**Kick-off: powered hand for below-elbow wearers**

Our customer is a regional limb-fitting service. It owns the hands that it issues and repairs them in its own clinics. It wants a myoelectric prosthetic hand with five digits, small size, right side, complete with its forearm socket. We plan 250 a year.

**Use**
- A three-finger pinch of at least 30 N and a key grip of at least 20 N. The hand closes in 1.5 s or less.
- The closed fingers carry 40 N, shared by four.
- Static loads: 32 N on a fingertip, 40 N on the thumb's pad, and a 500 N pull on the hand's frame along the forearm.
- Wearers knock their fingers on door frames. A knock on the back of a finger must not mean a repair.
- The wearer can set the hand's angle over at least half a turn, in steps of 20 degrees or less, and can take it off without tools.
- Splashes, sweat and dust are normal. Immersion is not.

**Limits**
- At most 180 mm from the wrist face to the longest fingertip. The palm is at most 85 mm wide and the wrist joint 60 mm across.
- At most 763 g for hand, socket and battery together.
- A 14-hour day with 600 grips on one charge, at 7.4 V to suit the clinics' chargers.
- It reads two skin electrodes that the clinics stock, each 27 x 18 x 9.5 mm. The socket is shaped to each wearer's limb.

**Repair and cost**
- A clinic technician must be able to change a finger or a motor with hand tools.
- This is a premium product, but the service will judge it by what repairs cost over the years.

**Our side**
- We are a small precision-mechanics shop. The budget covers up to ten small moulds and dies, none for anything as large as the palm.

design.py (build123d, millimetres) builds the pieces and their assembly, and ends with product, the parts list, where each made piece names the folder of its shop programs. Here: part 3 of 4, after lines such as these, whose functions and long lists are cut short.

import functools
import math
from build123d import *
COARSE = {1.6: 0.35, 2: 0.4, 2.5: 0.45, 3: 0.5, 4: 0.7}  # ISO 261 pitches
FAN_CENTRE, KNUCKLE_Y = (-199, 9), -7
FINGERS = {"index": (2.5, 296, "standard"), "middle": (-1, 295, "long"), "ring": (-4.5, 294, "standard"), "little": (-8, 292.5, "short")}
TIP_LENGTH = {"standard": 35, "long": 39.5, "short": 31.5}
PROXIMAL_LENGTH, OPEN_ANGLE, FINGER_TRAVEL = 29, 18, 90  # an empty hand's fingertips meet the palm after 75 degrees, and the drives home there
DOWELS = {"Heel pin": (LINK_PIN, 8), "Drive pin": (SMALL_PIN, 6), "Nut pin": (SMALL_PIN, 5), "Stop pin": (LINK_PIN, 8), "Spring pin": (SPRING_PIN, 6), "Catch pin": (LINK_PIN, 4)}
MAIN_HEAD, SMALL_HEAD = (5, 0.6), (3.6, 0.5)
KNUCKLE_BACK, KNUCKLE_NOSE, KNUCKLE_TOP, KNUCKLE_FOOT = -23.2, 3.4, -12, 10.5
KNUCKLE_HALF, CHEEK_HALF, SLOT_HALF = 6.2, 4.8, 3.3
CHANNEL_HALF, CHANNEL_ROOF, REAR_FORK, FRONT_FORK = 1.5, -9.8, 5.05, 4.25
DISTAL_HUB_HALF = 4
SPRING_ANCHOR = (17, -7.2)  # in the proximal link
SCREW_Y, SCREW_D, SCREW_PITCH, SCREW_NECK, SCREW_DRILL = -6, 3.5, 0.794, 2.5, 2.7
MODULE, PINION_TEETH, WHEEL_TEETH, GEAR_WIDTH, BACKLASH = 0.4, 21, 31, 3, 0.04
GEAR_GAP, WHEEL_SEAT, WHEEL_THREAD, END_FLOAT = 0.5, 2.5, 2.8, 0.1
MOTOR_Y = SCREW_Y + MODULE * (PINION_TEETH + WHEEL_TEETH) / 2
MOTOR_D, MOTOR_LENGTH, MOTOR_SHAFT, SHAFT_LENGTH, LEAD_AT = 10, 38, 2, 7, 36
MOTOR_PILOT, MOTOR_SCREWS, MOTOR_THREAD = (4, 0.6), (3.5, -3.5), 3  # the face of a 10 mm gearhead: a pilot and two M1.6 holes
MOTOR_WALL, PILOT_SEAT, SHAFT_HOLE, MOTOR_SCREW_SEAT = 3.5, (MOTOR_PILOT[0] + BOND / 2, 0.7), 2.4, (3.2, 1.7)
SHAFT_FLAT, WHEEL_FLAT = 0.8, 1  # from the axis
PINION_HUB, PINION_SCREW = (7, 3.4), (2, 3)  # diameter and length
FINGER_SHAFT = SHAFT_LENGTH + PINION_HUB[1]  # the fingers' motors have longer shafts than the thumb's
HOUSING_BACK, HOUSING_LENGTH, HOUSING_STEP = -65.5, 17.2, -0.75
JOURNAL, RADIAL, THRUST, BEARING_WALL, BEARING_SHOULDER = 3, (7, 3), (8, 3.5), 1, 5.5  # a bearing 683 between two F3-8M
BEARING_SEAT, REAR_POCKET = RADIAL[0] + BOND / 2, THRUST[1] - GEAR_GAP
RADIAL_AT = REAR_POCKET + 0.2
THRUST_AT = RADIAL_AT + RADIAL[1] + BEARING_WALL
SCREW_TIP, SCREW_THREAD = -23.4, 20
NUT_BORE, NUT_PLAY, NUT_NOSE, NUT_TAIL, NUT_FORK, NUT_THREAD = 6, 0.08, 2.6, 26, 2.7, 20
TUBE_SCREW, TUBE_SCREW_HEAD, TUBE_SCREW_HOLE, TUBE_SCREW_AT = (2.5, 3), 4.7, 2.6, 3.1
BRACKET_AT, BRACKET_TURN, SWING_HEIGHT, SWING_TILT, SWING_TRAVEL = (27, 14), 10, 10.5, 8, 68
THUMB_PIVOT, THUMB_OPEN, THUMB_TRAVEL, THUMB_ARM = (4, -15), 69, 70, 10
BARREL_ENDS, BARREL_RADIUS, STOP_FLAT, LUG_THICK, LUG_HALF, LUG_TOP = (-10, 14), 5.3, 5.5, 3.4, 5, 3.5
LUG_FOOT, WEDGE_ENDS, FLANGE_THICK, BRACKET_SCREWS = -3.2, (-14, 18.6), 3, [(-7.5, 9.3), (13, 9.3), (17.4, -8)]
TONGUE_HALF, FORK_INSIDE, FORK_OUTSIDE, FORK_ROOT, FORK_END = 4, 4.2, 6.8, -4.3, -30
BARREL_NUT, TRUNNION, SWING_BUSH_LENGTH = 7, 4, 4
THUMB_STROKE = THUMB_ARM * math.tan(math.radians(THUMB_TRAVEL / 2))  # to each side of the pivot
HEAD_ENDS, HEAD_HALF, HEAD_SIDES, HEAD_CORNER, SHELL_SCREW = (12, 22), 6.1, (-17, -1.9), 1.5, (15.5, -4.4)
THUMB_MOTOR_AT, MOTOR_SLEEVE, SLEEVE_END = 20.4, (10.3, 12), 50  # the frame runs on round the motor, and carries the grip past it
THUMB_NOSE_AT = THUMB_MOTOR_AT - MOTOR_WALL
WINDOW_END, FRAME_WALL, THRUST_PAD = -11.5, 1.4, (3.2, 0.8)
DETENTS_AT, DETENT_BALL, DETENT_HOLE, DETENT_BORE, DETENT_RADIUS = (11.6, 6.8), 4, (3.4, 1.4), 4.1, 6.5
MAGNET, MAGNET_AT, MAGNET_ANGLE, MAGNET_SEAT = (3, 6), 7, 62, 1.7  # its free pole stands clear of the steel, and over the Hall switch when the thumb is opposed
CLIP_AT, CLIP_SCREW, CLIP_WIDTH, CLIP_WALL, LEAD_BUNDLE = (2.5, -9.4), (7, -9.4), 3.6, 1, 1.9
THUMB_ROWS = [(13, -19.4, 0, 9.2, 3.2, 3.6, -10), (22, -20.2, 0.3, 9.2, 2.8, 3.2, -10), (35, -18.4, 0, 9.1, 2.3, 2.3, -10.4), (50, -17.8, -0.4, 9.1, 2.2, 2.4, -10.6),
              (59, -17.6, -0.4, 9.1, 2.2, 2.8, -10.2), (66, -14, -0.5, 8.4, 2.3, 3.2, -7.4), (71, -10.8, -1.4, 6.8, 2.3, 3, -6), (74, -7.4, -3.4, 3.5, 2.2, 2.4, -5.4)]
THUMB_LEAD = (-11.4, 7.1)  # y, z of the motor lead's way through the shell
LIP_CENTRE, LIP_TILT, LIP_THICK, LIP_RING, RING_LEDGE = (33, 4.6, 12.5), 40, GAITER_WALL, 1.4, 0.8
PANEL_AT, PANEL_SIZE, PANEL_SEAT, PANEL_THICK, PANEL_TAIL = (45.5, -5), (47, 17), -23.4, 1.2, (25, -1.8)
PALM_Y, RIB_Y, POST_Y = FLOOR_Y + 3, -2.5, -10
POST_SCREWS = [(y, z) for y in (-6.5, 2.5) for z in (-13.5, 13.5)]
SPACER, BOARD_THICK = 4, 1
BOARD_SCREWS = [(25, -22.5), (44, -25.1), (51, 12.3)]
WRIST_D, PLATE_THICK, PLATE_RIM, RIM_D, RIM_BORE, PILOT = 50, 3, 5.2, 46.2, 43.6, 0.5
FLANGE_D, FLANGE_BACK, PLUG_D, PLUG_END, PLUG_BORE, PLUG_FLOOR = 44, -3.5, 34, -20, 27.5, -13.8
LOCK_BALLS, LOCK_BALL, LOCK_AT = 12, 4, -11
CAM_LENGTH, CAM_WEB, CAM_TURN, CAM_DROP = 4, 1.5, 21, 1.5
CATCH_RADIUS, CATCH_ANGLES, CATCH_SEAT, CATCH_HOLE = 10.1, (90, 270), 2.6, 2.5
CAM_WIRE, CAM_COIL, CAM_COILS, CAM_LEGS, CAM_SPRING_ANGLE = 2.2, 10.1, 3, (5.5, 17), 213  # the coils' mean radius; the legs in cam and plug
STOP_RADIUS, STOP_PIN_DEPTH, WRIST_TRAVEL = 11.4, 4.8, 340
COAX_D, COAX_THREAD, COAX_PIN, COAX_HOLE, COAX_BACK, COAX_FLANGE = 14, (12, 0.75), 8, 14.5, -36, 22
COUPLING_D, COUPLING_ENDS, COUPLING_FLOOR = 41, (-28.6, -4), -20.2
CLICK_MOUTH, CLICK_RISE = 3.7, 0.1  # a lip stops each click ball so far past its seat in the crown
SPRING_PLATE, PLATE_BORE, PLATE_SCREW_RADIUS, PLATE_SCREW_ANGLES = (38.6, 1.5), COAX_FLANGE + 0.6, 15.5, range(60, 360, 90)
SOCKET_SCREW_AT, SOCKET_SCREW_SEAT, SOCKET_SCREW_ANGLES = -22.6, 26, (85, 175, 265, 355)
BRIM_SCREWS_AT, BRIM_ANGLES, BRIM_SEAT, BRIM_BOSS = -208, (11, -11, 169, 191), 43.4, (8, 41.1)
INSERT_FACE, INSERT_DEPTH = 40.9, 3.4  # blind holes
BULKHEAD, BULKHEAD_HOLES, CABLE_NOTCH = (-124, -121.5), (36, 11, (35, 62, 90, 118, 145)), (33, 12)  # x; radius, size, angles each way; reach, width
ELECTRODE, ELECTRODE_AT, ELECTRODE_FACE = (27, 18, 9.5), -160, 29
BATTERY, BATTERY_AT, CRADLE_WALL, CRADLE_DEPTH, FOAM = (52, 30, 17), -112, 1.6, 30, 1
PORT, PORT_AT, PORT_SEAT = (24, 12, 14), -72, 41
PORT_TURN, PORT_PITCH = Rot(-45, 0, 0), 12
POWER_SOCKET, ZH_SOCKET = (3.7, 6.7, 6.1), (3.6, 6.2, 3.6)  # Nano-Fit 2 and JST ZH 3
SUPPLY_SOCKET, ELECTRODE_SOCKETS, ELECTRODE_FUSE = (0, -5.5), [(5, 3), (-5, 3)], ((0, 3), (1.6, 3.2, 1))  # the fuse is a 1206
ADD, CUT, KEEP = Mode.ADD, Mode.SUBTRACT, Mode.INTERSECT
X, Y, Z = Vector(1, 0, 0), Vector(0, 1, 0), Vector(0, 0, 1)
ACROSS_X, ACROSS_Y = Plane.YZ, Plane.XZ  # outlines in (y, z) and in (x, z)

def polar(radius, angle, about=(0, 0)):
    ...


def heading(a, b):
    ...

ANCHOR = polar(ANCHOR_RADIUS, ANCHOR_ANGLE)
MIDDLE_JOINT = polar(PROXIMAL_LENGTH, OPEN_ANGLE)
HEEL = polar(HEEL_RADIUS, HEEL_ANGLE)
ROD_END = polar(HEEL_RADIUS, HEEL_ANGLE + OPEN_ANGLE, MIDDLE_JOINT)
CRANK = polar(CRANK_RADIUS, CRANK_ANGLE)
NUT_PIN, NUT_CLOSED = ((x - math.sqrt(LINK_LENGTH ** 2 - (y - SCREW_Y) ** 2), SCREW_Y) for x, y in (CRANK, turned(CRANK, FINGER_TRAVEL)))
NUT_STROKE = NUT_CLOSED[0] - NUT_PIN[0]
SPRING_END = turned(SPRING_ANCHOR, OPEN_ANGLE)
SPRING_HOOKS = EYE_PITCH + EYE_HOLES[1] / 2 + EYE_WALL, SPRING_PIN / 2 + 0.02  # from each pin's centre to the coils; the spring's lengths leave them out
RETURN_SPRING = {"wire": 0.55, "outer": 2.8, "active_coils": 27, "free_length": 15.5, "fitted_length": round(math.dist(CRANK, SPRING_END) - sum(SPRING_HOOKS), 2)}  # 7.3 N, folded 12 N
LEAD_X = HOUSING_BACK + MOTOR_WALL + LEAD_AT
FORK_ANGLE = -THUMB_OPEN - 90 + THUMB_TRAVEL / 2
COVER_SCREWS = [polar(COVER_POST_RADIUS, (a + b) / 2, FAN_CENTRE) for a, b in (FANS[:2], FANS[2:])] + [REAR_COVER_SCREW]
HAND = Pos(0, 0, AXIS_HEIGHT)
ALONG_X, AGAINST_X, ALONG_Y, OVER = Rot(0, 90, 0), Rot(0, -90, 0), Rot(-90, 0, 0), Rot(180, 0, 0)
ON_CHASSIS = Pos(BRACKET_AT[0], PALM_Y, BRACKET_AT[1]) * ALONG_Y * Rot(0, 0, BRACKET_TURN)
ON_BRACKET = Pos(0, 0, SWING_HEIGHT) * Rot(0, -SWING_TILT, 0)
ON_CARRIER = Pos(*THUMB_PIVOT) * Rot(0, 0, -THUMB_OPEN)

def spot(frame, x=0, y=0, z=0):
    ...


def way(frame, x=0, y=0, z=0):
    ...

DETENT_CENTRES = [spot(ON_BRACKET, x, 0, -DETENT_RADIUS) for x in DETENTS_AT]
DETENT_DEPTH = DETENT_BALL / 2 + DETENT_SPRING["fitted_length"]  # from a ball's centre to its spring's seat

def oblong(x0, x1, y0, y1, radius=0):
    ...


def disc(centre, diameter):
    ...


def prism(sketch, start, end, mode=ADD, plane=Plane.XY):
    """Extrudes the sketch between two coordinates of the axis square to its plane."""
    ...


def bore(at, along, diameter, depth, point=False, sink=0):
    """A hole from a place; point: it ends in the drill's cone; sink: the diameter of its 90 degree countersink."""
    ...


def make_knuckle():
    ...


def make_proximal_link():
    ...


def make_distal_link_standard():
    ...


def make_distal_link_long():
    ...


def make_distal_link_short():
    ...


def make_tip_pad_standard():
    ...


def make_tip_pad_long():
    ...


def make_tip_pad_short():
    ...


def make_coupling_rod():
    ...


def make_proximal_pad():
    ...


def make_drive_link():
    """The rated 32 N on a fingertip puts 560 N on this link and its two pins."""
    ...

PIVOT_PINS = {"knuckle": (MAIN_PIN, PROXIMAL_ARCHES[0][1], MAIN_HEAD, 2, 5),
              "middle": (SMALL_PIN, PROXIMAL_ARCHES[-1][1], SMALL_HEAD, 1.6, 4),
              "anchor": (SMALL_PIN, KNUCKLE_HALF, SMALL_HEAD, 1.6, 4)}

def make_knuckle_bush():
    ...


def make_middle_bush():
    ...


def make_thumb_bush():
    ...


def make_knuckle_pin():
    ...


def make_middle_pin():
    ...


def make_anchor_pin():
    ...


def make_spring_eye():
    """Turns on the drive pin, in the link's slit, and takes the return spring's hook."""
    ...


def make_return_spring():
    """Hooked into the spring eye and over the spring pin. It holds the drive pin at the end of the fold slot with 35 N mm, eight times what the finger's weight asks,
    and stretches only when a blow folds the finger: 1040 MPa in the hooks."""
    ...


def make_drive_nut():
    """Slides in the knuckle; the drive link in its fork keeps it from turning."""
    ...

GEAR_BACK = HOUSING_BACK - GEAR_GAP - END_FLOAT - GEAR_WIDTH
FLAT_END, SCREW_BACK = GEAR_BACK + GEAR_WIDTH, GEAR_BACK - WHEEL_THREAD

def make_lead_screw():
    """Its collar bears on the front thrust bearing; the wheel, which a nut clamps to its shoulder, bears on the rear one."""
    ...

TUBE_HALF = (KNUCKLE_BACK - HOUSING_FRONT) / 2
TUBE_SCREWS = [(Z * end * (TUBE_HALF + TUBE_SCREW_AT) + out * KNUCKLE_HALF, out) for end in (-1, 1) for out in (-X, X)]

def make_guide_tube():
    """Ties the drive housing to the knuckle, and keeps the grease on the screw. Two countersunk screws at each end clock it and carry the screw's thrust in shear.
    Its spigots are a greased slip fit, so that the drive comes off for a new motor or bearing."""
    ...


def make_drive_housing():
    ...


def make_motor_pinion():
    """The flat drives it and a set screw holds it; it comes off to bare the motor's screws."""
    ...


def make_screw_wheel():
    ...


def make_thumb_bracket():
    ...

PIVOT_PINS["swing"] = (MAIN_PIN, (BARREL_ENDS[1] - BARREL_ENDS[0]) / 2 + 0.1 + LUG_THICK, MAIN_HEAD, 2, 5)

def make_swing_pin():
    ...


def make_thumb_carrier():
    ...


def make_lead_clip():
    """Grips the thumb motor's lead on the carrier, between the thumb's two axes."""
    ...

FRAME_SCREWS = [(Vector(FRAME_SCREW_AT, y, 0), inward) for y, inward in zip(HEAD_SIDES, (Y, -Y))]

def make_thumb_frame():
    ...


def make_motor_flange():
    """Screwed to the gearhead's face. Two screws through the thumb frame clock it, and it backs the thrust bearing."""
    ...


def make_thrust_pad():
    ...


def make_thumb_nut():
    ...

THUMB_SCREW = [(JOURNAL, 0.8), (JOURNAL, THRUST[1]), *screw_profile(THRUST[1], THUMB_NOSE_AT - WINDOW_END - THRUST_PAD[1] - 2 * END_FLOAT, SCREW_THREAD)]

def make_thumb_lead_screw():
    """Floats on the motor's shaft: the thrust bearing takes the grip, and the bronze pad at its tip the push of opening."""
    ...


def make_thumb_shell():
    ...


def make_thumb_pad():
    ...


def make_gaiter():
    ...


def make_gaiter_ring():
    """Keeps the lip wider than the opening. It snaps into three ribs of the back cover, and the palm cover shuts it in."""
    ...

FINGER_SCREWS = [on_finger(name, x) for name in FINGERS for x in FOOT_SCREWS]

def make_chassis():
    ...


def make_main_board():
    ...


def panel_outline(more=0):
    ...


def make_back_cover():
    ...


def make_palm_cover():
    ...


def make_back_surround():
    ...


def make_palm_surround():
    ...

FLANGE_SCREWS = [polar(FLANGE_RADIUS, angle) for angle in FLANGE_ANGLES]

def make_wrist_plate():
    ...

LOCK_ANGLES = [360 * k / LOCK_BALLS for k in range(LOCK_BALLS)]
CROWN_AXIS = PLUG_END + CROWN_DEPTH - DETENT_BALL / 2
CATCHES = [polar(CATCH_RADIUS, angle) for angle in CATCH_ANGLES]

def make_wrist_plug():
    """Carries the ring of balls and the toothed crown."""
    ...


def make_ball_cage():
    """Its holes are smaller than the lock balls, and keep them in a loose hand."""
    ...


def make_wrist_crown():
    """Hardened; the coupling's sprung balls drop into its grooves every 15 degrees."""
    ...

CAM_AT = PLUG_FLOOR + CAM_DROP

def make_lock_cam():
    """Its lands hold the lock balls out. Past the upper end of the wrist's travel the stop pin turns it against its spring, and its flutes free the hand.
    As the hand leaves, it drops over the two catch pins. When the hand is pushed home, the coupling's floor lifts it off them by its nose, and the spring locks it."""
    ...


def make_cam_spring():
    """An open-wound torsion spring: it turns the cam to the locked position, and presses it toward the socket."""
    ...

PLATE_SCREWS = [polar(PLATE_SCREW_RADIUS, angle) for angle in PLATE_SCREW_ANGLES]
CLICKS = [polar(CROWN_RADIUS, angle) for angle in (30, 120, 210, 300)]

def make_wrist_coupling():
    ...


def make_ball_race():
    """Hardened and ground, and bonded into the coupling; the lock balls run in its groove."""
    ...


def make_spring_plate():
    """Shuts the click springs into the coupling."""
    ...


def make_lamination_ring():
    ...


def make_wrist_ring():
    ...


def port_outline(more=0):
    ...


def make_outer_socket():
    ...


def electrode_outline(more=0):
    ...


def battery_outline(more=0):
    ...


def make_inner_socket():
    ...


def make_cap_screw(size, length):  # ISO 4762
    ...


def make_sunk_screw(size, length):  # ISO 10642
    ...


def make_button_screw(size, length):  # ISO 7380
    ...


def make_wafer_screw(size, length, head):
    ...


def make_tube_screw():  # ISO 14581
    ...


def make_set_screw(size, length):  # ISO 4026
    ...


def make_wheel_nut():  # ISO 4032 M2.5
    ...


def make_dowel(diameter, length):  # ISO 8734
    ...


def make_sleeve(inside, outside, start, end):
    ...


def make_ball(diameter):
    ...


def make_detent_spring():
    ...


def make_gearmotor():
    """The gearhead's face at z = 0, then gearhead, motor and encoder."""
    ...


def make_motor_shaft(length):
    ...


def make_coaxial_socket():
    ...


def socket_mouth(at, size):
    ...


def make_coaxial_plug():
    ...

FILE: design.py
def make_switch_panel():
    with BuildPart() as part:
        prism(panel_outline(), PANEL_SEAT - PANEL_THICK, PANEL_SEAT, plane=ACROSS_Y)
        fillet(part.edges().group_by(Axis.Y)[0], 0.7)
        prism(oblong(PANEL_TAIL[0] - 1, PANEL_TAIL[0] + 1, PANEL_TAIL[1] - 2, PANEL_TAIL[1] + 2), PANEL_SEAT, PANEL_SEAT + 4.5, plane=ACROSS_Y)
    return part.part


def make_electrode():
    with BuildPart() as part:
        prism(electrode_outline(), 0.5, ELECTRODE[2], plane=ACROSS_Y)
        for x in (-9, 0, 9):
            prism(oblong(x - 2.5, x + 2.5, -6, 6, 1), 0, 0.5, plane=ACROSS_Y)
    return part.part


def make_battery():
    with BuildPart() as part:
        prism(battery_outline(), 0, BATTERY[0], plane=ACROSS_X)
    return part.part


def make_battery_foam():
    with BuildPart() as part:
        prism(battery_outline(FOAM), -FOAM, CRADLE_DEPTH, plane=ACROSS_X)
        prism(battery_outline(), 0, CRADLE_DEPTH, CUT, ACROSS_X)
    return part.part


def make_charge_port():
    with BuildPart() as part:
        prism(port_outline(), PORT_SEAT - PORT[2], PORT_SEAT, plane=ACROSS_Y)
        prism(port_outline(2), PORT_SEAT, PORT_SEAT + 1.5, plane=ACROSS_Y)
        prism(disc((PORT_AT + PORT_PITCH / 2, 0), 8), PORT_SEAT, PORT_SEAT + 3, plane=ACROSS_Y)
        bore((PORT_AT - PORT_PITCH / 2, PORT_SEAT + 1.5, 0), -Y, 3.6, 8)
        prism(socket_mouth((PORT_AT - PORT_PITCH / 2, 0), POWER_SOCKET), PORT_SEAT - PORT[2], PORT_SEAT - PORT[2] + POWER_SOCKET[2], CUT, ACROSS_Y)
    return part.part


# ---------------------------------------------------------------- assembly

KNUCKLES = [HAND * Pos(FAN_CENTRE[0], KNUCKLE_Y, FAN_CENTRE[1]) * Rot(0, -fan, 0) * Pos(reach, 0, 0) for fan, reach, _ in FINGERS.values()]
PROXIMALS = [k * Rot(0, 0, OPEN_ANGLE) for k in KNUCKLES]
DISTALS = [p * Pos(PROXIMAL_LENGTH, 0, 0) for p in PROXIMALS]
RODS = [k * Pos(*ANCHOR) * Rot(0, 0, heading(ANCHOR, ROD_END)) for k in KNUCKLES]
SCREW_AXES = [k * Pos(HOUSING_BACK, SCREW_Y, 0) * ALONG_X for k in KNUCKLES]
BRACKET = HAND * ON_CHASSIS
CARRIER = BRACKET * ON_BRACKET
THUMB = CARRIER * ON_CARRIER
MOTORS = [k * Pos(HOUSING_BACK + MOTOR_WALL, MOTOR_Y, 0) * ALONG_X for k in KNUCKLES] + [THUMB * Pos(THUMB_MOTOR_AT, -THUMB_ARM, 0) * ALONG_X]
THRUSTS = [s * Pos(0, 0, THRUST_AT) for s in SCREW_AXES] + [MOTORS[4] * Pos(0, 0, -MOTOR_WALL) * OVER] + [s * Pos(0, 0, REAR_POCKET) * OVER for s in SCREW_AXES]
TUBES = [k * Pos(KNUCKLE_BACK - TUBE_HALF, SCREW_Y, 0) * ALONG_X for k in KNUCKLES]
EYES = [k * Pos(*CRANK) * Rot(0, 0, heading(CRANK, SPRING_END)) for k in KNUCKLES]
RETURNS = [e * Pos(SPRING_HOOKS[0], 0, 0) * ALONG_X for e in EYES]
SWING_PIN = CARRIER * Pos(sum(BARREL_ENDS) / 2, 0, 0) * ALONG_X
BOARD = HAND * Pos(0, PALM_Y + SPACER, 0) * ALONG_Y
DETENTS = [HAND * Pos(CROWN_AXIS, *at) * ALONG_X for at in CLICKS] + [BRACKET * Pos(centre) for centre in DETENT_CENTRES]


def round_wrist(x, radius, angle):
    """A frame at that radius from the wrist's axis, its z pointing outward."""
    return HAND * Rot(angle - 90, 0, 0) * Pos(x, 0, radius)


if __name__ == "__main__":
    knuckle, proximal_link, coupling_rod, proximal_pad = make_knuckle(), make_proximal_link(), make_coupling_rod(), make_proximal_pad()
    distal_standard, pad_standard = make_distal_link_standard(), make_tip_pad_standard()
    drive_link, return_spring, spring_eye, drive_nut = make_drive_link(), make_return_spring(), make_spring_eye(), make_drive_nut()
    knuckle_bush, middle_bush, thumb_bush = make_knuckle_bush(), make_middle_bush(), make_thumb_bush()
    knuckle_pin, middle_pin, anchor_pin = make_knuckle_pin(), make_middle_pin(), make_anchor_pin()
    lead_screw, guide_tube, drive_housing = make_lead_screw(), make_guide_tube(), make_drive_housing()
    motor_pinion, screw_wheel, gearmotor, motor_shaft = make_motor_pinion(), make_screw_wheel(), make_gearmotor(), make_motor_shaft(FINGER_SHAFT)
    main_screw, small_screw = make_wafer_screw(2, 4, MAIN_HEAD), make_wafer_screw(1.6, 3, SMALL_HEAD)
    heel_pin, drive_pin, nut_pin, stop_pin, spring_pin, catch_pin = (make_dowel(*size) for size in DOWELS.values())
    bearing_inner, bearing_outer = make_sleeve(JOURNAL, 4.3, 0, RADIAL[1]), make_sleeve(4.4, RADIAL[0], 0, RADIAL[1])
    thrust_seat, thrust_race = make_sleeve(JOURNAL + 0.2, THRUST[0], 0, 2.4), make_sleeve(JOURNAL, THRUST[0] - 0.2, 2.4, THRUST[1])
    detent_ball, lock_ball, detent_spring = make_ball(DETENT_BALL), make_ball(LOCK_BALL), make_detent_spring()
    tube_screw, pinion_screw = make_tube_screw(), make_set_screw(*PINION_SCREW)
    finger_screw, bracket_screw, chassis_screw = make_sunk_screw(2, 8), make_sunk_screw(2, 6), make_sunk_screw(3, 8)
    board_screw, cover_screw, flange_screw = make_cap_screw(2, 8), make_cap_screw(2, 14), make_cap_screw(2.5, 6)
    socket_screw, brim_screw = make_button_screw(2.5, 10), make_button_screw(3, 5)
    motor_screw, plate_screw, frame_screw, wheel_nut = make_cap_screw(1.6, 4), make_cap_screw(2, 6), make_sunk_screw(2, 5), make_wheel_nut()
    spacer, cover_insert, brim_insert, electrode = make_sleeve(2.2, 4, 0, SPACER), make_sleeve(2, 3, -4, 0), make_sleeve(3, 4, -3, 0), make_electrode()

    assembly = Compound(children=[
        HAND * make_outer_socket(),  # Outer socket-1
        HAND * make_inner_socket(),  # Inner socket-1
        *[round_wrist(BRIM_SCREWS_AT, BRIM_SEAT, a) * brim_screw for a in BRIM_ANGLES],  # Brim screw
        *[round_wrist(BRIM_SCREWS_AT, INSERT_FACE, a) * brim_insert for a in BRIM_ANGLES],  # Brim insert
        *[HAND * Pos(ELECTRODE_AT, 0, 0) * Rot(turn, 0, 0) * Pos(0, ELECTRODE_FACE, 0) * electrode for turn in (0, 180)],  # Electrode
        HAND * Pos(BATTERY_AT, 0, 0) * make_battery(),  # Battery-1
        HAND * Pos(BATTERY_AT, 0, 0) * make_battery_foam(),  # Battery foam-1
        HAND * PORT_TURN * make_charge_port(),  # Charge port-1
        HAND * make_lamination_ring(),  # Lamination ring-1
        HAND * make_wrist_ring(),  # Wrist ring-1
        HAND * make_wrist_coupling(),  # Wrist coupling-1
        HAND * make_ball_race(),  # Ball race-1
        *[round_wrist(SOCKET_SCREW_AT, SOCKET_SCREW_SEAT, a) * socket_screw for a in SOCKET_SCREW_ANGLES],  # Socket screw
        HAND * make_coaxial_plug(),  # Coaxial plug-1
        HAND * Pos(COUPLING_FLOOR - STOP_PIN_DEPTH, -STOP_RADIUS, 0) * ALONG_X * stop_pin,  # Stop pin-1
        *[d * detent_ball for d in DETENTS],  # Detent ball
        *[d * Pos(0, 0, -DETENT_DEPTH) * detent_spring for d in DETENTS],  # Detent spring
        HAND * Pos(COUPLING_ENDS[0] - SPRING_PLATE[1], 0, 0) * ACROSS_X.location * make_spring_plate(),  # Spring plate-1
        *[HAND * Pos(COUPLING_ENDS[0] - SPRING_PLATE[1], *at) * AGAINST_X * plate_screw for at in PLATE_SCREWS],  # Plate screw
        HAND * make_wrist_plug(),  # Wrist plug-1
        HAND * make_wrist_crown(),  # Wrist crown-1
        HAND * make_ball_cage(),  # Ball cage-1
        *[round_wrist(LOCK_AT, (PLUG_BORE - 0.1 + LOCK_BALL) / 2, a) * lock_ball for a in LOCK_ANGLES],  # Lock ball
        HAND * Pos(CAM_AT, 0, 0) * make_lock_cam(),  # Lock cam-1
        HAND * Pos(PLUG_END, STOP_RADIUS, 0) * ALONG_X * stop_pin,  # Stop pin-2
        *[HAND * Pos(PLUG_FLOOR - CATCH_SEAT, *at) * ALONG_X * catch_pin for at in CATCHES],  # Catch pin
        HAND * Pos(CAM_AT + CAM_WEB, 0, 0) * ACROSS_X.location * Rot(0, 0, CAM_SPRING_ANGLE) * make_cam_spring(),  # Cam spring-1
        HAND * make_coaxial_socket(),  # Coaxial socket-1
        HAND * make_wrist_plate(),  # Wrist plate-1
        *[HAND * Pos(PLATE_THICK, y, z) * ALONG_X * flange_screw for y, z in FLANGE_SCREWS],  # Flange screw
        *[HAND * Pos(PILOT, y, z) * AGAINST_X * chassis_screw for y, z in POST_SCREWS],  # Chassis screw
        HAND * make_chassis(),  # Chassis-1
        *[k * knuckle for k in KNUCKLES],  # Knuckle
        *[HAND * Pos(x, PALM_Y, z) * ALONG_Y * finger_screw for x, z in FINGER_SCREWS],  # Finger screw
        *[k * side * Pos(0, 0, SLOT_HALF) * knuckle_bush for k in KNUCKLES for side in (Pos(), OVER)],  # Knuckle bush
        *[p * proximal_link for p in PROXIMALS],  # Proximal link
        *[k * knuckle_pin for k in KNUCKLES + [THUMB]],  # Knuckle pin
        *[k * Pos(0, 0, PIVOT_PINS["knuckle"][1]) * main_screw for k in KNUCKLES + [THUMB]],  # Pivot screw
        *[r * return_spring for r in RETURNS],  # Return spring
        *[e * spring_eye for e in EYES],  # Spring eye
        *[p * Pos(*SPRING_ANCHOR, -DOWELS["Spring pin"][1] / 2) * spring_pin for p in PROXIMALS],  # Spring pin
        *[DISTALS[i] * distal_standard for i in (0, 2)],  # Distal link standard
        DISTALS[1] * make_distal_link_long(),  # Distal link long-1
        DISTALS[3] * make_distal_link_short(),  # Distal link short-1
        *[DISTALS[i] * pad_standard for i in (0, 2)],  # Tip pad standard

        DISTALS[1] * make_tip_pad_long(),  # Tip pad long-1
        DISTALS[3] * make_tip_pad_short(),  # Tip pad short-1
        *[d * side * Pos(0, 0, CHANNEL_HALF) * middle_bush for d in DISTALS for side in (Pos(), OVER)],  # Middle bush
        *[d * middle_pin for d in DISTALS],  # Middle pin
        *[d * Pos(0, 0, PIVOT_PINS["middle"][1]) * small_screw for d in DISTALS],  # Small pivot screw
        *[r * coupling_rod for r in RODS],  # Coupling rod
        *[r * proximal_pad for r in RODS],  # Proximal pad
        *[r * anchor_pin for r in RODS],  # Anchor pin
        *[r * Pos(0, 0, KNUCKLE_HALF) * small_screw for r in RODS],  # Small pivot screw
        *[d * Pos(*HEEL, -DISTAL_HUB_HALF) * heel_pin for d in DISTALS],  # Heel pin
        *[k * Pos(*NUT_PIN) * Rot(0, 0, heading(NUT_PIN, CRANK)) * drive_link for k in KNUCKLES],  # Drive link
        *[k * Pos(*CRANK, -DOWELS["Drive pin"][1] / 2) * drive_pin for k in KNUCKLES],  # Drive pin
        *[k * Pos(*NUT_PIN) * drive_nut for k in KNUCKLES],  # Drive nut
        *[k * Pos(*NUT_PIN, -DOWELS["Nut pin"][1] / 2) * nut_pin for k in KNUCKLES],  # Nut pin
        *[k * Pos(0, SCREW_Y, 0) * lead_screw for k in KNUCKLES],  # Lead screw
        *[t * guide_tube for t in TUBES],  # Guide tube
        *[t * Plane(head, z_dir=out).location * tube_screw for t in TUBES for head, out in TUBE_SCREWS],  # Tube screw
        *[k * Pos(HOUSING_BACK, 0, 0) * drive_housing for k in KNUCKLES],  # Drive housing
        *[s * Pos(0, 0, RADIAL_AT) * bearing_outer for s in SCREW_AXES],  # Bearing outer ring
        *[s * Pos(0, 0, RADIAL_AT) * bearing_inner for s in SCREW_AXES],  # Bearing inner ring
        *[t * thrust_seat for t in THRUSTS],  # Thrust bearing seat
        *[t * thrust_race for t in THRUSTS],  # Thrust bearing race
        *[k * Pos(GEAR_BACK, SCREW_Y, 0) * ALONG_X * screw_wheel for k in KNUCKLES],  # Screw wheel
        *[k * Pos(GEAR_BACK, SCREW_Y, 0) * AGAINST_X * wheel_nut for k in KNUCKLES],  # Wheel nut
        *[m * Pos(0, 0, -SHAFT_LENGTH) * motor_pinion for m in MOTORS[:4]],  # Motor pinion
        *[m * Pos(SHAFT_FLAT + PINION_SCREW[1], 0, -SHAFT_LENGTH - PINION_HUB[1] / 2) * ALONG_X * pinion_screw for m in MOTORS[:4]],  # Pinion screw
        *[m * gearmotor for m in MOTORS],  # Gearmotor
        *[m * motor_shaft for m in MOTORS[:4]],  # Motor shaft
        MOTORS[4] * make_motor_shaft(SHAFT_LENGTH),  # Thumb motor shaft-1
        *[m * Pos(x, 0, MOTOR_SCREW_SEAT[1] - MOTOR_WALL) * OVER * motor_screw for m in MOTORS for x in MOTOR_SCREWS],  # Motor screw
        BRACKET * make_thumb_bracket(),  # Thumb bracket-1
        *[BRACKET * Pos(x, y, FLANGE_THICK) * bracket_screw for x, y in BRACKET_SCREWS],  # Bracket screw
        SWING_PIN * make_swing_pin(),  # Swing pin-1
        SWING_PIN * Pos(0, 0, PIVOT_PINS["swing"][1]) * main_screw,  # Pivot screw-6
        CARRIER * make_thumb_carrier(),  # Thumb carrier-1
        *[CARRIER * Pos(x, 0, 0) * turn * thumb_bush for x, turn in zip(BARREL_ENDS, (ALONG_X, AGAINST_X))],  # Thumb bush
        *[THUMB * side * thumb_bush for side in (Pos(), OVER)],  # Thumb bush
        CARRIER * Rot(MAGNET_ANGLE - 90, 0, 0) * Pos(MAGNET_AT, 0, BARREL_RADIUS - MAGNET_SEAT) * make_dowel(*MAGNET),  # Magnet-1
        CARRIER * Pos(*CLIP_AT, FORK_OUTSIDE) * make_lead_clip(),  # Lead clip-1
        CARRIER * Pos(*CLIP_SCREW, FORK_OUTSIDE + CLIP_WALL) * small_screw,  # Small pivot screw-9
        THUMB * make_thumb_frame(),  # Thumb frame-1
        THUMB * Pos(WINDOW_END, -THUMB_ARM, 0) * ALONG_X * make_thrust_pad(),  # Thrust pad-1
        THUMB * Pos(THUMB_NOSE_AT, -THUMB_ARM, 0) * make_motor_flange(),  # Motor flange-1
        *[THUMB * Plane(at, z_dir=-inward).location * frame_screw for at, inward in FRAME_SCREWS],  # Frame screw
        THUMB * Pos(THUMB_STROKE, -THUMB_ARM, 0) * make_thumb_nut(),  # Thumb nut-1
        THRUSTS[4] * make_thumb_lead_screw(),  # Thumb lead screw-1
        THUMB * make_thumb_shell(),  # Thumb shell-1
        THUMB * Pos(*SHELL_SCREW, -HEAD_HALF - 1.2) * OVER * make_cap_screw(1.6, 4),  # Shell screw-1
        THUMB * make_thumb_pad(),  # Thumb pad-1
        HAND * make_gaiter(),  # Gaiter-1
        HAND * make_gaiter_ring(),  # Gaiter ring-1
        BOARD * make_main_board(),  # Main board-1
        *[BOARD * Pos(x, -z, -SPACER) * spacer for x, z in BOARD_SCREWS],  # Board spacer
        *[BOARD * Pos(x, -z, BOARD_THICK) * board_screw for x, z in BOARD_SCREWS],  # Board screw
        HAND * make_back_cover(),  # Back cover-1
        HAND * make_palm_cover(),  # Palm cover-1
        HAND * make_back_surround(),  # Back surround-1
        HAND * make_palm_surround(),  # Palm surround-1
        *[HAND * Pos(x, RIB_Y, z) * ALONG_Y * cover_insert for x, z in COVER_SCREWS],  # Cover insert
        *[HAND * Pos(x, PALM_Y + 2, z) * ALONG_Y * cover_screw for x, z in COVER_SCREWS],  # Cover screw
        HAND * make_switch_panel(),  # Switch panel-1
    ])

    def made(material, finish, *names, **more):
        return {name: {"folder": name.lower().replace(" ", "_"), "material": material, "finish": finish, **more} for name in names}

    def thread(male, size, start, end, pitch=None):
        return {"male": male, "d": size, "pitch": pitch or COARSE[size], "from": start, "to": end}

    def copies(name, *numbers):
        return [f"{name}-{k}" for k in numbers]

    def every(name, count):
        return copies(name, *range(1, count + 1))

    def put(what, source, travel, **more):
        return {"put": [what] if isinstance(what, str) else what, "from": source, "travel": travel, **more}

    def from_around(name, angles):
        return [put(f"{name}-{k}", (0, *polar(1, angle)), 12) for k, angle in enumerate(angles, 1)]

    def joint(name, on, moves, at, axis, kind="hinge", **more):
        return {"name": name, "type": kind, "on": on, "moves": moves, "at": at, "axis": axis, **more}

    PALE, MATT, GLOSS = "#d2d2cc paint", "#38383b plastic", "#141414 gloss paint"
    GEARMOTOR = "coreless DC gear motor 10 mm, 7.4 V 2 W, 16:1 planetary head, magnetic encoder"
    COAX = "four-pole coaxial wrist connector (slip ring), 8.4 V 6 A, with a 0.1 A resettable fuse ahead of its electrode sockets"
    THRUST_BEARING = "thrust ball bearing F3-8M, 3 x 8 x 3.5"
    pieces = {
        **made("PA12", GLOSS, "Outer socket", "Wrist ring", "Back surround", "Palm surround"),
        **made("PA12", MATT, "Back cover", "Palm cover", "Thumb shell"),
        **made("PA12", "#38383b paint", "Inner socket"),
        **made("PA12", "white plastic", "Lead clip", "Gaiter ring"),
        **made("PA12", PALE, "Distal link standard", "Distal link long", "Distal link short"),
        **made("aluminium A356", PALE, "Proximal link"),
        **made("aluminium 7075-T6", "polished aluminium", "Knuckle"),
        **made("aluminium 7075-T6", "anodised aluminium", "Chassis", "Drive housing", "Guide tube", "Spring plate", "Thumb bracket", "Thumb frame",
               "Wrist plug", "Wrist coupling", "Lamination ring"),
        **made("aluminium 7075-T6", GLOSS, "Wrist plate"),
        **made("stainless steel 303", "stainless steel", "Knuckle pin", "Middle pin", "Anchor pin", "Swing pin", "Lead screw", "Thumb lead screw", "Motor pinion",
               "Motor flange", "Ball cage"),
        **made("stainless steel 420", "stainless steel", "Lock cam", "Wrist crown", "Ball race", "Thumb carrier"),
        **made("stainless spring steel 301", "stainless steel", "Spring eye"),
        **made("brass C360", "brass", "Screw wheel"),
        **made("phosphor bronze", "bronze", "Knuckle bush", "Middle bush", "Thumb bush", "Thumb nut", "Thrust pad", "Drive nut", "Drive link"),
        **made("PA6-GF30", "#d2d2cc plastic", "Coupling rod"),
        **made("rubber CR", "black rubber", "Tip pad standard", "Tip pad long", "Tip pad short", "Proximal pad"),
        **made("rubber CR", "#333335 rubber", "Thumb pad"),
        **made("TPE", "#333335 rubber", "Gaiter"),  # a boot grade of 40 Shore A
        **made("spring steel", "steel", "Detent spring", "Cam spring"),
        **made("stainless spring steel 302", "stainless steel", "Return spring"),
        **made("FR4", "green", "Main board"),
        "Gearmotor": {"bought": GEARMOTOR, "finish": "steel", "material": "steel", "grams": 16, "threads": [thread(False, 1.6, (x, 0, 0), (x, 0, MOTOR_THREAD)) for x in MOTOR_SCREWS]},
        "Motor shaft": {"bought": GEARMOTOR, "finish": "steel", "material": "steel", "grams": 0.32},
        "Thumb motor shaft": {"bought": GEARMOTOR, "finish": "steel", "material": "steel", "grams": 0.24},
        "Bearing outer ring": {"bought": "BEARING 683"}, "Bearing inner ring": {"bought": "BEARING 683"},
        "Thrust bearing seat": {"bought": THRUST_BEARING, "finish": "steel", "material": "steel", "grams": 0.6},
        "Thrust bearing race": {"bought": THRUST_BEARING, "finish": "steel", "material": "steel", "grams": 0.3},
        "Coaxial plug": {"bought": COAX, "finish": "black plastic", "material": "PBT", "grams": 9,
                         "threads": [thread(True, COAX_THREAD[0], (COUPLING_ENDS[0], 0, 0), (COUPLING_FLOOR, 0, 0), COAX_THREAD[1])]},
        "Coaxial socket": {"bought": COAX, "finish": "white plastic", "material": "PBT", "grams": 4,
                           "threads": [thread(True, COAX_THREAD[0], (PILOT, 0, 0), (PLATE_THICK, 0, 0), COAX_THREAD[1])]},
        "Battery": {"bought": "lithium polymer battery pack 7.4 V 1000 mAh with protection circuit and thermistor", "finish": "blue plastic", "material": "plastic", "grams": 55},
        "Battery foam": {"bought": "double-sided foam tape, 1 mm", "finish": "black foam", "material": "foam", "grams": 0.4},
        "Charge port": {"bought": "charge socket with on-off switch, 12 V 6 A", "finish": "black plastic", "material": "ABS", "grams": 7},
        "Electrode": {"bought": "myoelectric electrode with amplifier, 7.4 V 1 mA", "finish": "grey plastic", "material": "ABS", "grams": 4.5},
        "Switch panel": {"bought": "self-adhesive membrane switch with LED, 3.3 V", "finish": "#1c1c1c gloss plastic", "material": "PET", "grams": 1.2},
        "Pivot screw": {"bought": "six-lobe wafer head screw M2x4, stainless", "finish": "stainless steel", "material": "stainless steel", "grams": 0.2, "threads": [thread(True, 2, (0, 0, 0), (0, 0, -4))]},
        "Small pivot screw": {"bought": "six-lobe wafer head screw M1.6x3, stainless", "finish": "stainless steel", "material": "stainless steel", "grams": 0.1,
                              "threads": [thread(True, 1.6, (0, 0, 0), (0, 0, -3))]},
        "Tube screw": {"bought": "six-lobe countersunk screw M2.5x3, stainless", "finish": "stainless steel", "material": "stainless steel", "grams": 0.14,
                       "threads": [thread(True, TUBE_SCREW[0], (0, 0, (TUBE_SCREW[0] - TUBE_SCREW_HEAD) / 2), (0, 0, -TUBE_SCREW[1]))]},
        "Socket screw": {"bought": "ISO7380 M2.5x10", "finish": "stainless steel"}, "Brim screw": {"bought": "ISO7380 M3x5", "finish": "stainless steel"},
        "Board spacer": {"bought": "nylon spacer 2.2 x 4 x 4", "finish": "white plastic", "material": "PA6", "grams": 0.05},
        **{name: {"bought": f"hardened stainless dowel pin {size} x {length}", "finish": "stainless steel", "material": "stainless steel 420", "grams": 0.006 * size ** 2 * length}
           for name, (size, length) in DOWELS.items()},
        **{name: {"bought": size} for name, size in {
            "Finger screw": "ISO10642 M2x8", "Bracket screw": "ISO10642 M2x6", "Chassis screw": "ISO10642 M3x8", "Board screw": "ISO4762 M2x8", "Cover screw": "ISO4762 M2x14",
            "Flange screw": "ISO4762 M2.5x6", "Shell screw": "ISO4762 M1.6x4", "Cover insert": "INSERT M2x4", "Brim insert": "INSERT M3x3",
            "Motor screw": "ISO4762 M1.6x4", "Plate screw": "ISO4762 M2x6", "Frame screw": "ISO10642 M2x5", "Wheel nut": "ISO4032 M2.5",
            "Detent ball": "BALL 4", "Lock ball": "BALL 4", "Pinion screw": "ISO4026 M2x3", "Magnet": "MAGNET 3x6"}.items()},
    }
    planned_threads = {
        "Lead screw": [thread(True, SCREW_D, (SCREW_TIP - SCREW_THREAD, 0, 0), (SCREW_TIP, 0, 0), SCREW_PITCH), thread(True, WHEEL_SEAT, (SCREW_BACK, 0, 0), (GEAR_BACK + 0.7, 0, 0))],
        "Drive nut": [thread(False, SCREW_D, (-NUT_TAIL, 0, 0), (NUT_THREAD - NUT_TAIL, 0, 0), SCREW_PITCH)],
        "Thumb lead screw": [thread(True, SCREW_D, (0, 0, THUMB_SCREW[-1][1] - SCREW_THREAD), (0, 0, THUMB_SCREW[-1][1]), SCREW_PITCH)],
        "Thumb nut": [thread(False, SCREW_D, (-BARREL_NUT / 2, 0, 0), (BARREL_NUT / 2, 0, 0), SCREW_PITCH)],
    }
    for name, threads in planned_threads.items():
        pieces[name]["threads"] = threads

    # ---- wrist and thumb
    swing, thumb_x, thumb_y, thumb_z = way(CARRIER, 1), way(THUMB, 1), way(THUMB, 0, 1), way(THUMB, 0, 0, 1)
    catch_pins, thumb_motor_screws = every("Catch pin", len(CATCHES)), copies("Motor screw", 9, 10)
    bodies = {
        "socket": ["Outer socket-1"],
        "hand": ["Wrist plug-1", "Wrist crown-1", *every("Lock ball", LOCK_BALLS), "Lock cam-1", "Stop pin-2", *catch_pins, "Cam spring-1",  # the cam turns only to free the hand
                 "Ball cage-1", "Coaxial socket-1", "Wrist plate-1", *every("Flange screw", 4),
                 *every("Chassis screw", 4), "Chassis-1", *every("Finger screw", 8), "Thumb bracket-1", *every("Bracket screw", 3), "Swing pin-1", "Pivot screw-6",
                 "Gaiter-1", "Gaiter ring-1", "Main board-1", *every("Board spacer", 3), *every("Board screw", 3), "Back cover-1", "Palm cover-1", "Back surround-1", "Palm surround-1",
                 *every("Cover insert", 3), *every("Cover screw", 3), "Switch panel-1"],
        "thumb carrier": ["Thumb carrier-1", *copies("Thumb bush", 1, 2), "Magnet-1", "Knuckle pin-5", "Pivot screw-5", "Lead clip-1", "Small pivot screw-9"],
        "thumb": ["Thumb frame-1", *copies("Thumb bush", 3, 4), "Gearmotor-5", "Thrust bearing seat-5", "Thumb shell-1", "Shell screw-1", "Thumb pad-1",
                  "Thrust pad-1", "Motor flange-1", *thumb_motor_screws, *every("Frame screw", 2)],
        "thumb nut": ["Thumb nut-1"],
        "thumb screw": ["Thumb lead screw-1", "Thumb motor shaft-1", "Thrust bearing race-5"],
    }
    joints = [
        joint("wrist", "socket", "hand", spot(HAND, LOCK_AT), X, range=[-WRIST_TRAVEL / 2, WRIST_TRAVEL / 2], holds_by=["Detent ball-1", "Wrist crown-1"]),
        joint("thumb swing", "hand", "thumb carrier", spot(CARRIER), -swing, range=[0, SWING_TRAVEL], holds_by=["Detent ball-5", "Thumb carrier-1"]),
        joint("thumb", "thumb carrier", "thumb", spot(THUMB), thumb_z, range=[0, THUMB_TRAVEL]),  # it meets the fingers at 60 degrees; unswung and empty, the palm at 63
        joint("thumb nut", "thumb", "thumb nut", spot(THUMB, THUMB_STROKE, -THUMB_ARM), thumb_x, "slide", range=[-2 * THUMB_STROKE, 0]),
        joint("thumb screw", "thumb", "thumb screw", spot(MOTORS[4]), thumb_x),
    ]
    loops = [{"between": ["thumb carrier", "thumb nut"], "type": "slot", "at": spot(THUMB, THUMB_STROKE, -THUMB_ARM), "axis": thumb_z, "along": way(CARRIER, *polar(1, FORK_ANGLE))}]
    couples = [{"follows": "thumb screw", "drive": "thumb nut", "ratio": -360 / SCREW_PITCH, "between": ["Thumb lead screw-1", "Thumb nut-1"]}]
    followers, springs = [], []
    # Four sprung balls hold the wrist with 1.3 N m, and two the thumb's swing with 0.35 N m, against about 0.1 N m from the gaiter's folds.
    # Balls, crown and cam run in PTFE grease. Freeing the hand takes a click and the cam spring together: 2.5 N m greased, 2.9 N m dry. A push of 50 N trips the cam, and locks the hand at any click.
    for k, (frame, (body, notched)) in enumerate(zip(DETENTS, 4 * [("socket", "Wrist crown-1")] + 2 * [("hand", "Thumb carrier-1")]), 1):
        click, ball, spring = f"click {k}", f"Detent ball-{k}", f"Detent spring-{k}"
        bodies[click] = [ball]
        bodies[body] += [spring]
        joints += [joint(click, body, click, spot(frame), way(frame, 0, 0, 1), "slide", range=[-0.85, CLICK_RISE])]
        followers += [{"joint": click, "between": [ball, notched], "toward": 1}]
        springs += [{"copy": spring, "from": [body, spot(frame, 0, 0, -DETENT_DEPTH)], "to": [click, spot(frame, 0, 0, -DETENT_BALL / 2)]}]
    stops = [*[{"joint": "wrist", "at": side * WRIST_TRAVEL / 2, "between": every("Stop pin", 2)} for side in (-1, 1)],  # at the upper end a firm twist turns the lock cam
             *[{"joint": "thumb swing", "at": at, "between": ["Thumb carrier-1", "Thumb bracket-1"]} for at in (0, SWING_TRAVEL)]]
    joins = [["Lamination ring-1", "Outer socket-1", "glue"], ["Wrist ring-1", "Lamination ring-1", "glue"], ["Charge port-1", "Outer socket-1", "glue"],
             ["Battery foam-1", "Inner socket-1", "glue"], ["Battery-1", "Battery foam-1", "glue"], *[[c, "Inner socket-1", "glue"] for c in every("Electrode", 2)],
             *[[c, "Inner socket-1", "press"] for c in every("Brim insert", 4)], *[[c, "Back cover-1", "press"] for c in every("Cover insert", 3)],  # melted in
             *[[c, "Wrist coupling-1", "glue"] for c in ("Stop pin-1", "Ball race-1")], ["Wrist crown-1", "Wrist plug-1", "glue"], ["Stop pin-2", "Lock cam-1", "glue"],
             *[[c, "Wrist plug-1", "glue"] for c in ("Ball cage-1", *catch_pins)],
             *[[c, "Thumb carrier-1", "glue"] for c in copies("Thumb bush", 1, 2)], *[[c, "Thumb frame-1", "glue"] for c in copies("Thumb bush", 3, 4)],
             ["Magnet-1", "Thumb carrier-1", "glue"], ["Thumb pad-1", "Thumb shell-1", "glue"], ["Thrust pad-1", "Thumb frame-1", "glue"],
             ["Gaiter-1", "Gaiter ring-1", "overmould"], ["Gaiter ring-1", "Back cover-1", "snap"], ["Gaiter-1", "Thumb shell-1", "glue"],  # the cuff is primed
             ["Back surround-1", "Back cover-1", "glue"], ["Palm surround-1", "Palm cover-1", "glue"], ["Switch panel-1", "Back cover-1", "glue"]]

    # ---- the four fingers, each a module with its own drive
    finger_steps, tools = [], []
    for k, (name, frame, distal) in enumerate(zip(FINGERS, KNUCKLES, ("standard-1", "long-1", "standard-2", "short-1")), 1):
        def own(*names):
            return [f"{piece}-{k}" for piece in names]

        link, pad, anchor_screw = f"Distal link {distal}", f"Tip pad {distal}", f"Small pivot screw-{k + 4}"
        knuckle_bushes, middle_bushes, motor_screws = (copies(piece, 2 * k - 1, 2 * k) for piece in ("Knuckle bush", "Middle bush", "Motor screw"))
        tube_screws, rear_seat, rear_race = every("Tube screw", 4 * k)[-4:], f"Thrust bearing seat-{k + 5}", f"Thrust bearing race-{k + 5}"
        ahead, side, along, inward = way(frame, 1), way(frame, 0, 0, 1), way(PROXIMALS[k - 1], 1), way(PROXIMALS[k - 1], 0, 1)
        bodies["hand"] += own("Knuckle", "Anchor pin", "Guide tube", "Drive housing", "Bearing outer ring", "Thrust bearing seat", "Gearmotor")
        bodies["hand"] += [*knuckle_bushes, anchor_screw, *motor_screws, *tube_screws, rear_seat]
        bodies |= {f"{name} proximal": own("Proximal link", "Return spring", "Spring eye", "Spring pin", "Knuckle pin", "Pivot screw", "Middle pin", "Small pivot screw"),
                   f"{name} distal": [link, pad, *middle_bushes, *own("Heel pin")],
                   f"{name} rod": own("Coupling rod", "Proximal pad"),
                   f"{name} link": own("Drive link", "Drive pin"),
                   f"{name} nut": own("Drive nut", "Nut pin"),
                   f"{name} screw": own("Lead screw", "Screw wheel", "Wheel nut", "Bearing inner ring", "Thrust bearing race") + [rear_race],
                   f"{name} rotor": own("Motor shaft", "Motor pinion", "Pinion screw")}
        joints += [joint(name, "hand", f"{name} proximal", spot(frame), side, range=[0, FINGER_TRAVEL]),
                   joint(f"{name} middle joint", f"{name} proximal", f"{name} distal", spot(frame, *MIDDLE_JOINT), side),
                   joint(f"{name} rod", "hand", f"{name} rod", spot(frame, *ANCHOR), side),
                   joint(f"{name} nut", "hand", f"{name} nut", spot(frame, *NUT_PIN), ahead, "slide", range=[0, NUT_STROKE]),
                   joint(f"{name} link", f"{name} nut", f"{name} link", spot(frame, *NUT_PIN), side),
                   joint(f"{name} screw", "hand", f"{name} screw", spot(SCREW_AXES[k - 1]), ahead),
                   joint(f"{name} rotor", "hand", f"{name} rotor", spot(MOTORS[k - 1]), ahead)]
        loops += [{"between": [f"{name} rod", f"{name} distal"], "at": spot(frame, *ROD_END), "axis": side},
                  {"between": [f"{name} link", f"{name} proximal"], "at": spot(frame, *CRANK), "axis": side}]  # the pin lies at the sprung end of the fold slot
        couples += [{"follows": f"{name} screw", "drive": f"{name} nut", "ratio": -360 / SCREW_PITCH, "between": own("Lead screw", "Drive nut")},
                    {"follows": f"{name} rotor", "drive": f"{name} screw", "ratio": -WHEEL_TEETH / PINION_TEETH, "between": own("Motor pinion", "Screw wheel")}]
        springs += [{"copy": f"Return spring-{k}", "from": [f"{name} link", spot(frame, *CRANK)],
                     "to": [f"{name} proximal", spot(frame, *polar(RETURN_SPRING["fitted_length"], heading(CRANK, SPRING_END), CRANK))]}]
        joins += [*[[c, f"Knuckle-{k}", "glue"] for c in knuckle_bushes], *[[c, link, "glue"] for c in middle_bushes + own("Heel pin")], [pad, link, "glue"],
                  [*own("Proximal pad", "Coupling rod"), "glue"], [*own("Drive pin", "Drive link"), "glue"], [*own("Nut pin", "Drive nut"), "glue"],
                  [*own("Spring pin", "Proximal link"), "glue"], [*own("Bearing outer ring", "Drive housing"), "glue"]]
        tools += [{"on": pad, "at": spot(DISTALS[k - 1], TIP_LENGTH[FINGERS[name][2]] - 6, 6), "payload_kg": 1}]  # four fingers carry 40 N
        finger_steps += [
            {"group": f"{name} drive", "steps": [
                {"put": own("Drive housing")}, put(own("Bearing outer ring", "Bearing inner ring"), -ahead, 8), put(own("Thrust bearing seat", "Thrust bearing race"), ahead, 14),
                put(own("Lead screw"), ahead, 26), put([rear_seat, rear_race], -ahead, 12), put(own("Screw wheel"), -ahead, 8), put(own("Wheel nut"), -ahead, 6),
                put(own("Guide tube"), ahead, 40), put(tube_screws[0], side, 6), put(tube_screws[1], -side, 6),
                put(own("Gearmotor", "Motor shaft"), ahead, 55), put(motor_screws, -ahead, 8), put(own("Motor pinion"), -ahead, 10), put(own("Pinion screw"), -side, 6)]},
            {"group": f"{name} tip", "steps": [
                {"put": [link]}, put(middle_bushes[0], side, 8), put(middle_bushes[1], -side, 8), put(pad, inward, 12),
                put(own("Coupling rod"), -along, 12), put(own("Heel pin"), side, 12), put(own("Proximal pad"), way(RODS[k - 1], 0, 1), 8)]},
            {"group": f"{name} finger", "steps": [
                {"put": own("Proximal link")}, put(own("Return spring"), inward, 20), put(own("Spring pin"), -side, 12), put(own("Spring eye"), -ahead, 14),
                put(own("Drive link"), -ahead, 18), put(own("Drive pin"), side, 12),
                put(own("Drive nut"), -ahead, 10), put(own("Nut pin"), side, 10), put(f"@{name} tip", along, 45), put(own("Middle pin"), -side, 16), put(own("Small pivot screw"), side, 6),
                {"group": f"{name} knuckle", "steps": [{"put": own("Knuckle")}, put(knuckle_bushes[0], side, 6), put(knuckle_bushes[1], -side, 6)]},
                put(f"@{name} knuckle", -ahead, 45), put(own("Knuckle pin", "Anchor pin"), -side, 16), put(own("Pivot screw") + [anchor_screw], side, 6),
                put(f"@{name} drive", -ahead, 26), put(tube_screws[2], side, 6), put(tube_screws[3], -side, 6)]},
            put(f"@{name} finger", -Y, 30), put(copies("Finger screw", 2 * k - 1, 2 * k), Y, 10)]

    hand_steps = [
        {"put": ["Chassis-1"]}, put("Wrist plate-1", -X, 10), put(every("Chassis screw", 4), -X, 10), put("Coaxial socket-1", -X, 8),
        {"group": "wrist", "steps": [
            {"put": ["Wrist coupling-1"]}, put("Ball race-1", X, 12), put("Stop pin-1", X, 24), put(every("Detent ball", 4), -X, 12), put(every("Detent spring", 4), -X, 8),
            put("Spring plate-1", -X, 6), put(every("Plate screw", 4), -X, 8), put("Coaxial plug-1", -X, 30),
            {"group": "plug", "steps": [{"put": ["Wrist plug-1"]}, put("Wrist crown-1", -X, 6), put("Ball cage-1", -X, 14)]}, put("@plug", X, 20),
            *[{"put": [f"Lock ball-{k}"], "path": [(0, *polar(-5, a)), X * 18]} for k, a in enumerate(LOCK_ANGLES, 1)], put(catch_pins, X, 20),
            {"group": "cam", "steps": [{"put": ["Lock cam-1"]}, put("Stop pin-2", -X, 6)]}, put("@cam", X, 24), put("Cam spring-1", X, 18)]},
        put("@wrist", -X, 25), put(every("Flange screw", 4), X, 8),
        *finger_steps,
        {"group": "thumb", "steps": [
            {"put": ["Thumb frame-1"]}, put("Thumb bush-3", thumb_z, 8), put("Thumb bush-4", -thumb_z, 8), put("Thrust pad-1", thumb_x, 66), put("Thumb nut-1", thumb_z, 16),
            {"group": "thumb drive", "steps": [{"put": ["Gearmotor-5", "Thumb motor shaft-1"]}, put("Motor flange-1", -thumb_x, 10), put(thumb_motor_screws, -thumb_x, 8),
                                               put(["Thrust bearing seat-5", "Thrust bearing race-5"], -thumb_x, 8), put("Thumb lead screw-1", -thumb_x, 8)]},
            put("@thumb drive", thumb_x, 64), put("Frame screw-1", -thumb_y, 8), put("Frame screw-2", thumb_y, 8),
            put("Thumb shell-1", thumb_x, 50), put("Shell screw-1", -thumb_z, 8), put("Thumb pad-1", thumb_y, 16),
            {"group": "thumb carrier", "steps": [{"put": ["Thumb carrier-1"]}, put("Thumb bush-1", -swing, 8), put("Thumb bush-2", swing, 8),
                                                 put("Magnet-1", way(CARRIER, 0, *polar(1, MAGNET_ANGLE)), 6)]},
            put("@thumb carrier", -way(CARRIER, *polar(1, FORK_ANGLE)), 30), put("Knuckle pin-5", -thumb_z, 16), put("Pivot screw-5", thumb_z, 6),
            put("Thumb bracket-1", -thumb_z, 16), put("Swing pin-1", -swing, 34), put("Pivot screw-6", swing, 6), put(copies("Detent ball", 5, 6), -Y, 10)]},
        put(copies("Detent spring", 5, 6), Y, 8), put("@thumb", Y, 20), put(every("Bracket screw", 3), Y, 8),
        put(every("Board spacer", 3), Y, 6), put("Main board-1", Y, 30), put(every("Board screw", 3), Y, 10), put("Lead clip-1", thumb_z, 6), put("Small pivot screw-9", thumb_z, 6),
        {"group": "back", "steps": [{"put": ["Back cover-1"]}, put(every("Cover insert", 3), Y, 8), put("Back surround-1", Y, 35), put("Switch panel-1", -Y, 8)]},
        put("@back", -Y, 35),
        {"group": "gaiter", "steps": [{"put": ["Gaiter ring-1"]}, put("Gaiter-1", (0, *polar(1, LIP_TILT)), 20)]},
        {"put": ["@gaiter"], "path": [Y * 9, (-1, 3, 6), (3, -5, 14), thumb_x * 75]},
        {"group": "palm", "steps": [{"put": ["Palm cover-1"]}, put("Palm surround-1", -Y, 20)]},
        put("@palm", Y, 45), put(every("Cover screw", 3), Y, 32),
    ]
    order = [
        {"put": ["Outer socket-1"]}, put("Lamination ring-1", X, 25), put("Wrist ring-1", X, 18),
        {"group": "liner", "steps": [{"put": ["Inner socket-1"]}, put("Electrode-1", Y, 12), put("Electrode-2", -Y, 12), *from_around("Brim insert", BRIM_ANGLES),
                                     put("Battery foam-1", X, 35), put("Battery-1", X, 35)]},
        put("@liner", -X, 170), *from_around("Brim screw", BRIM_ANGLES), put("Charge port-1", way(PORT_TURN, 0, 1), 16),
        {"group": "hand", "steps": hand_steps}, put("@hand", X, 40), *from_around("Socket screw", SOCKET_SCREW_ANGLES),
    ]

    # ---- wiring
    # VBAT, 7.4 V: battery (own protection, 6 A) > switch of the charge port > coaxial wrist connector > J6 > 5 A slow fuse, by AWG22 and plugs of 6 A or more.
    # All motors running draw 1.4 A, and the controller holds a power grip to 4.5 A. The electrodes take VBAT through the 0.1 A resettable fuse of the coaxial plug.
    # +3V3, 150 mA: U5, for the controller, the thumb's Hall switch and the panel's LED. +3V3_ENC, 150 mA: U7, for the five encoders (50 mA).
    # Index and middle motors: U2, J1 and J2. Ring and little: U4, J3 and J4. Thumb: U3, J5. Each bridge bears 1.5 A; a stalled motor draws 1.2 A and is cut off after 0.3 s. Each encoder shares its motor's plug.
    # The electrodes' signals cross the wrist on two rings to J6; the panel's button and LED go to J7. The charge port's switch cuts all drives.
    def motor_wires(digit, power, signal):
        cores = [(f"{digit}_M1", "red", 0.3), (f"{digit}_M2", "black", 0.3), ("+3V3_ENC", "orange", 0.01), ("GND", "blue", 0.01), (f"{digit}_A", "yellow", 0.001), (f"{digit}_B", "white", 0.001)]
        return [[net, f"board.{k}", f"motor.{k}", f"{power if k < 3 else signal} {colour}", amps] for k, (net, colour, amps) in enumerate(cores, 1)]

    def socket(ref):
        return {"board": "Main board-1", "ref": ref}

    def end(on, by, at, out, row, **more):
        return {"on": on, "by": by, "at": at, "out": out, "row": row, **more}

    port, port_back = HAND * PORT_TURN * Pos(PORT_AT, PORT_SEAT - PORT[2], 0), -way(PORT_TURN, 0, 1)
    harnesses = [
        *[{"name": f"{name.capitalize()} motor lead", "after": "Board screw-1",
           "ends": {"board": socket(f"J{k}"), "motor": end(f"Gearmotor-{k}", "lead", spot(frame, LEAD_X, MOTOR_Y + MOTOR_D / 2), Y, -way(frame, 0, 0, 1), pitch=0.75)},
           "runs": [["motor", length, "board"]], "wires": motor_wires(name.upper(), "AWG30 PTFE", "AWG30 PTFE")}
          for k, (name, frame, length) in enumerate(zip(FINGERS, KNUCKLES, (21, 21, 19, 17)), 1)],
        {"name": "Thumb motor lead", "after": "Board screw-1",
         "ends": {"board": {**socket("J5"), "fitted_in_place": True},
                  "motor": end("Gearmotor-5", "lead", spot(THUMB, HEAD_ENDS[1] + LEAD_AT, THUMB_LEAD[0], THUMB_LEAD[1] - 0.5), -thumb_x, thumb_y, pitch=0.4)},
         "holds": {"clip": {"by": "Lead clip-1", "at": spot(CARRIER, *CLIP_AT, FORK_OUTSIDE + LEAD_BUNDLE / 2), "along": way(CARRIER, 0, 1), "after": "Lead clip-1"}},
         "runs": [["motor", 71, spot(THUMB, THUMB_ROWS[0][0], *THUMB_LEAD), spot(CARRIER, -2, -21, 9), "clip", 37, "board"]], "wires": motor_wires("THUMB", "AWG30 flex", "AWG32 flex")},
        {"name": "Wrist lead", "after": "Board screw-1",
         "ends": {"board": {**socket("J6"), "amps": 6.5, "mm2": 0.52},  # Pico-Lock 2.0, AWG26 to 20
                  "rings": end("Coaxial socket-1", "solder", spot(HAND, PLATE_THICK), X, Z, pitch=2, after="Coaxial socket-1")},
         "runs": [["rings", 24, "board"]],
         "wires": [["VBAT", "board.1", "rings.1", "AWG22 silicone red", 4.5], ["GND", "board.2", "rings.2", "AWG22 silicone black", 4.5],
                   ["EMG_OPEN", "board.3", "rings.3", "AWG26 PTFE yellow", 0.001], ["EMG_CLOSE", "board.4", "rings.4", "AWG26 PTFE white", 0.001]]},
        {"name": "Panel lead", "after": "@back",
         "ends": {"board": socket("J7"), "panel": end("Switch panel-1", "lead", spot(HAND, PANEL_TAIL[0] - 1, PANEL_SEAT + 3, PANEL_TAIL[1]), -X, -Z, pitch=0.8)},
         "runs": [["panel", 41, spot(HAND, 15, -12, -4), spot(HAND, 14.5, 3, -4.5), "board"]],
         "wires": [[net, f"board.{k}", f"panel.{k}", f"AWG30 PTFE {colour}", 0.005] for k, (net, colour) in enumerate((("BATTERY_BUTTON", "white"), ("GND", "black"), ("LED", "green"), ("GND", "blue")), 1)]},
        {"name": "Battery lead", "after": "@liner",
         "ends": {"cells": end("Battery-1", "lead", spot(HAND, BATTERY_AT + BATTERY[0], 0, 6), X, Z, pitch=2), "port": end("Charge port-1", "Nano-Fit 2", spot(port, -PORT_PITCH / 2), port_back, X)},
         "runs": [["cells", 60, spot(HAND, -54, 10, 8), spot(HAND, -70, 17, 6), "port"]],
         "wires": [["CELLS", "cells.1", "port.1", "AWG22 silicone red", 4.5], ["GND", "cells.2", "port.2", "AWG22 silicone black", 4.5]]},

        {"name": "Supply lead", "after": "Charge port-1",
         "ends": {"port": end("Charge port-1", "lead", spot(port, PORT_PITCH / 2), port_back, X, pitch=2),
                  "wrist": end("Coaxial plug-1", "Nano-Fit 2", spot(HAND, COAX_BACK, *SUPPLY_SOCKET), -X, Y, keyed="red housing")},
         "runs": [["port", 70, spot(HAND, -57, -2, -24), spot(HAND, -54, -14, -10), "wrist"]],
         "wires": [["VBAT", "port.1", "wrist.1", "AWG22 silicone red", 4.5], ["GND", "port.2", "wrist.2", "AWG22 silicone black", 4.5]]},
        *[{"name": f"Electrode cable {k}", "after": "Battery-1",
           "ends": {"skin": end(f"Electrode-{k}", "lead", spot(HAND, ELECTRODE_AT + ELECTRODE[0] / 2, side * (ELECTRODE_FACE + 7)), X, Z),
                    "wrist": end("Coaxial plug-1", "JST ZH 3", spot(HAND, COAX_BACK, *at), -X, Z, keyed="numbered sleeve")},
           "holds": {"cradle": {"by": "tape", "on": "Inner socket-1", "at": spot(HAND, BATTERY_AT + CRADLE_DEPTH - 8, side * (BATTERY[2] / 2 + FOAM + CRADLE_WALL + 1.2), 8), "along": X}},
           "runs": [["skin", 68, spot(HAND, BULKHEAD[0], side * CABLE_NOTCH[0], 2), "cradle", 110, spot(HAND, -72, side * 20, 20), spot(HAND, -56, side * 14, 14), "wrist"]],
           "cables": [{"kind": "3x0.08 cable", "d": 2, "from": "skin", "to": "wrist",
                       "cores": [["VBAT_FUSED", "1", "1", "red", 0.001], [signal, "2", "2", "white", 0.001], ["GND", "3", "3", "black", 0.001]]}]}
          for k, (side, at, signal) in enumerate(zip((1, -1), ELECTRODE_SOCKETS, ("EMG_CLOSE", "EMG_OPEN")), 1)],
    ]

    def grip(fingers, thumb, **more):
        return {"move": {**dict(zip(FINGERS, fingers)), "thumb": thumb, **more}, "seconds": 1}
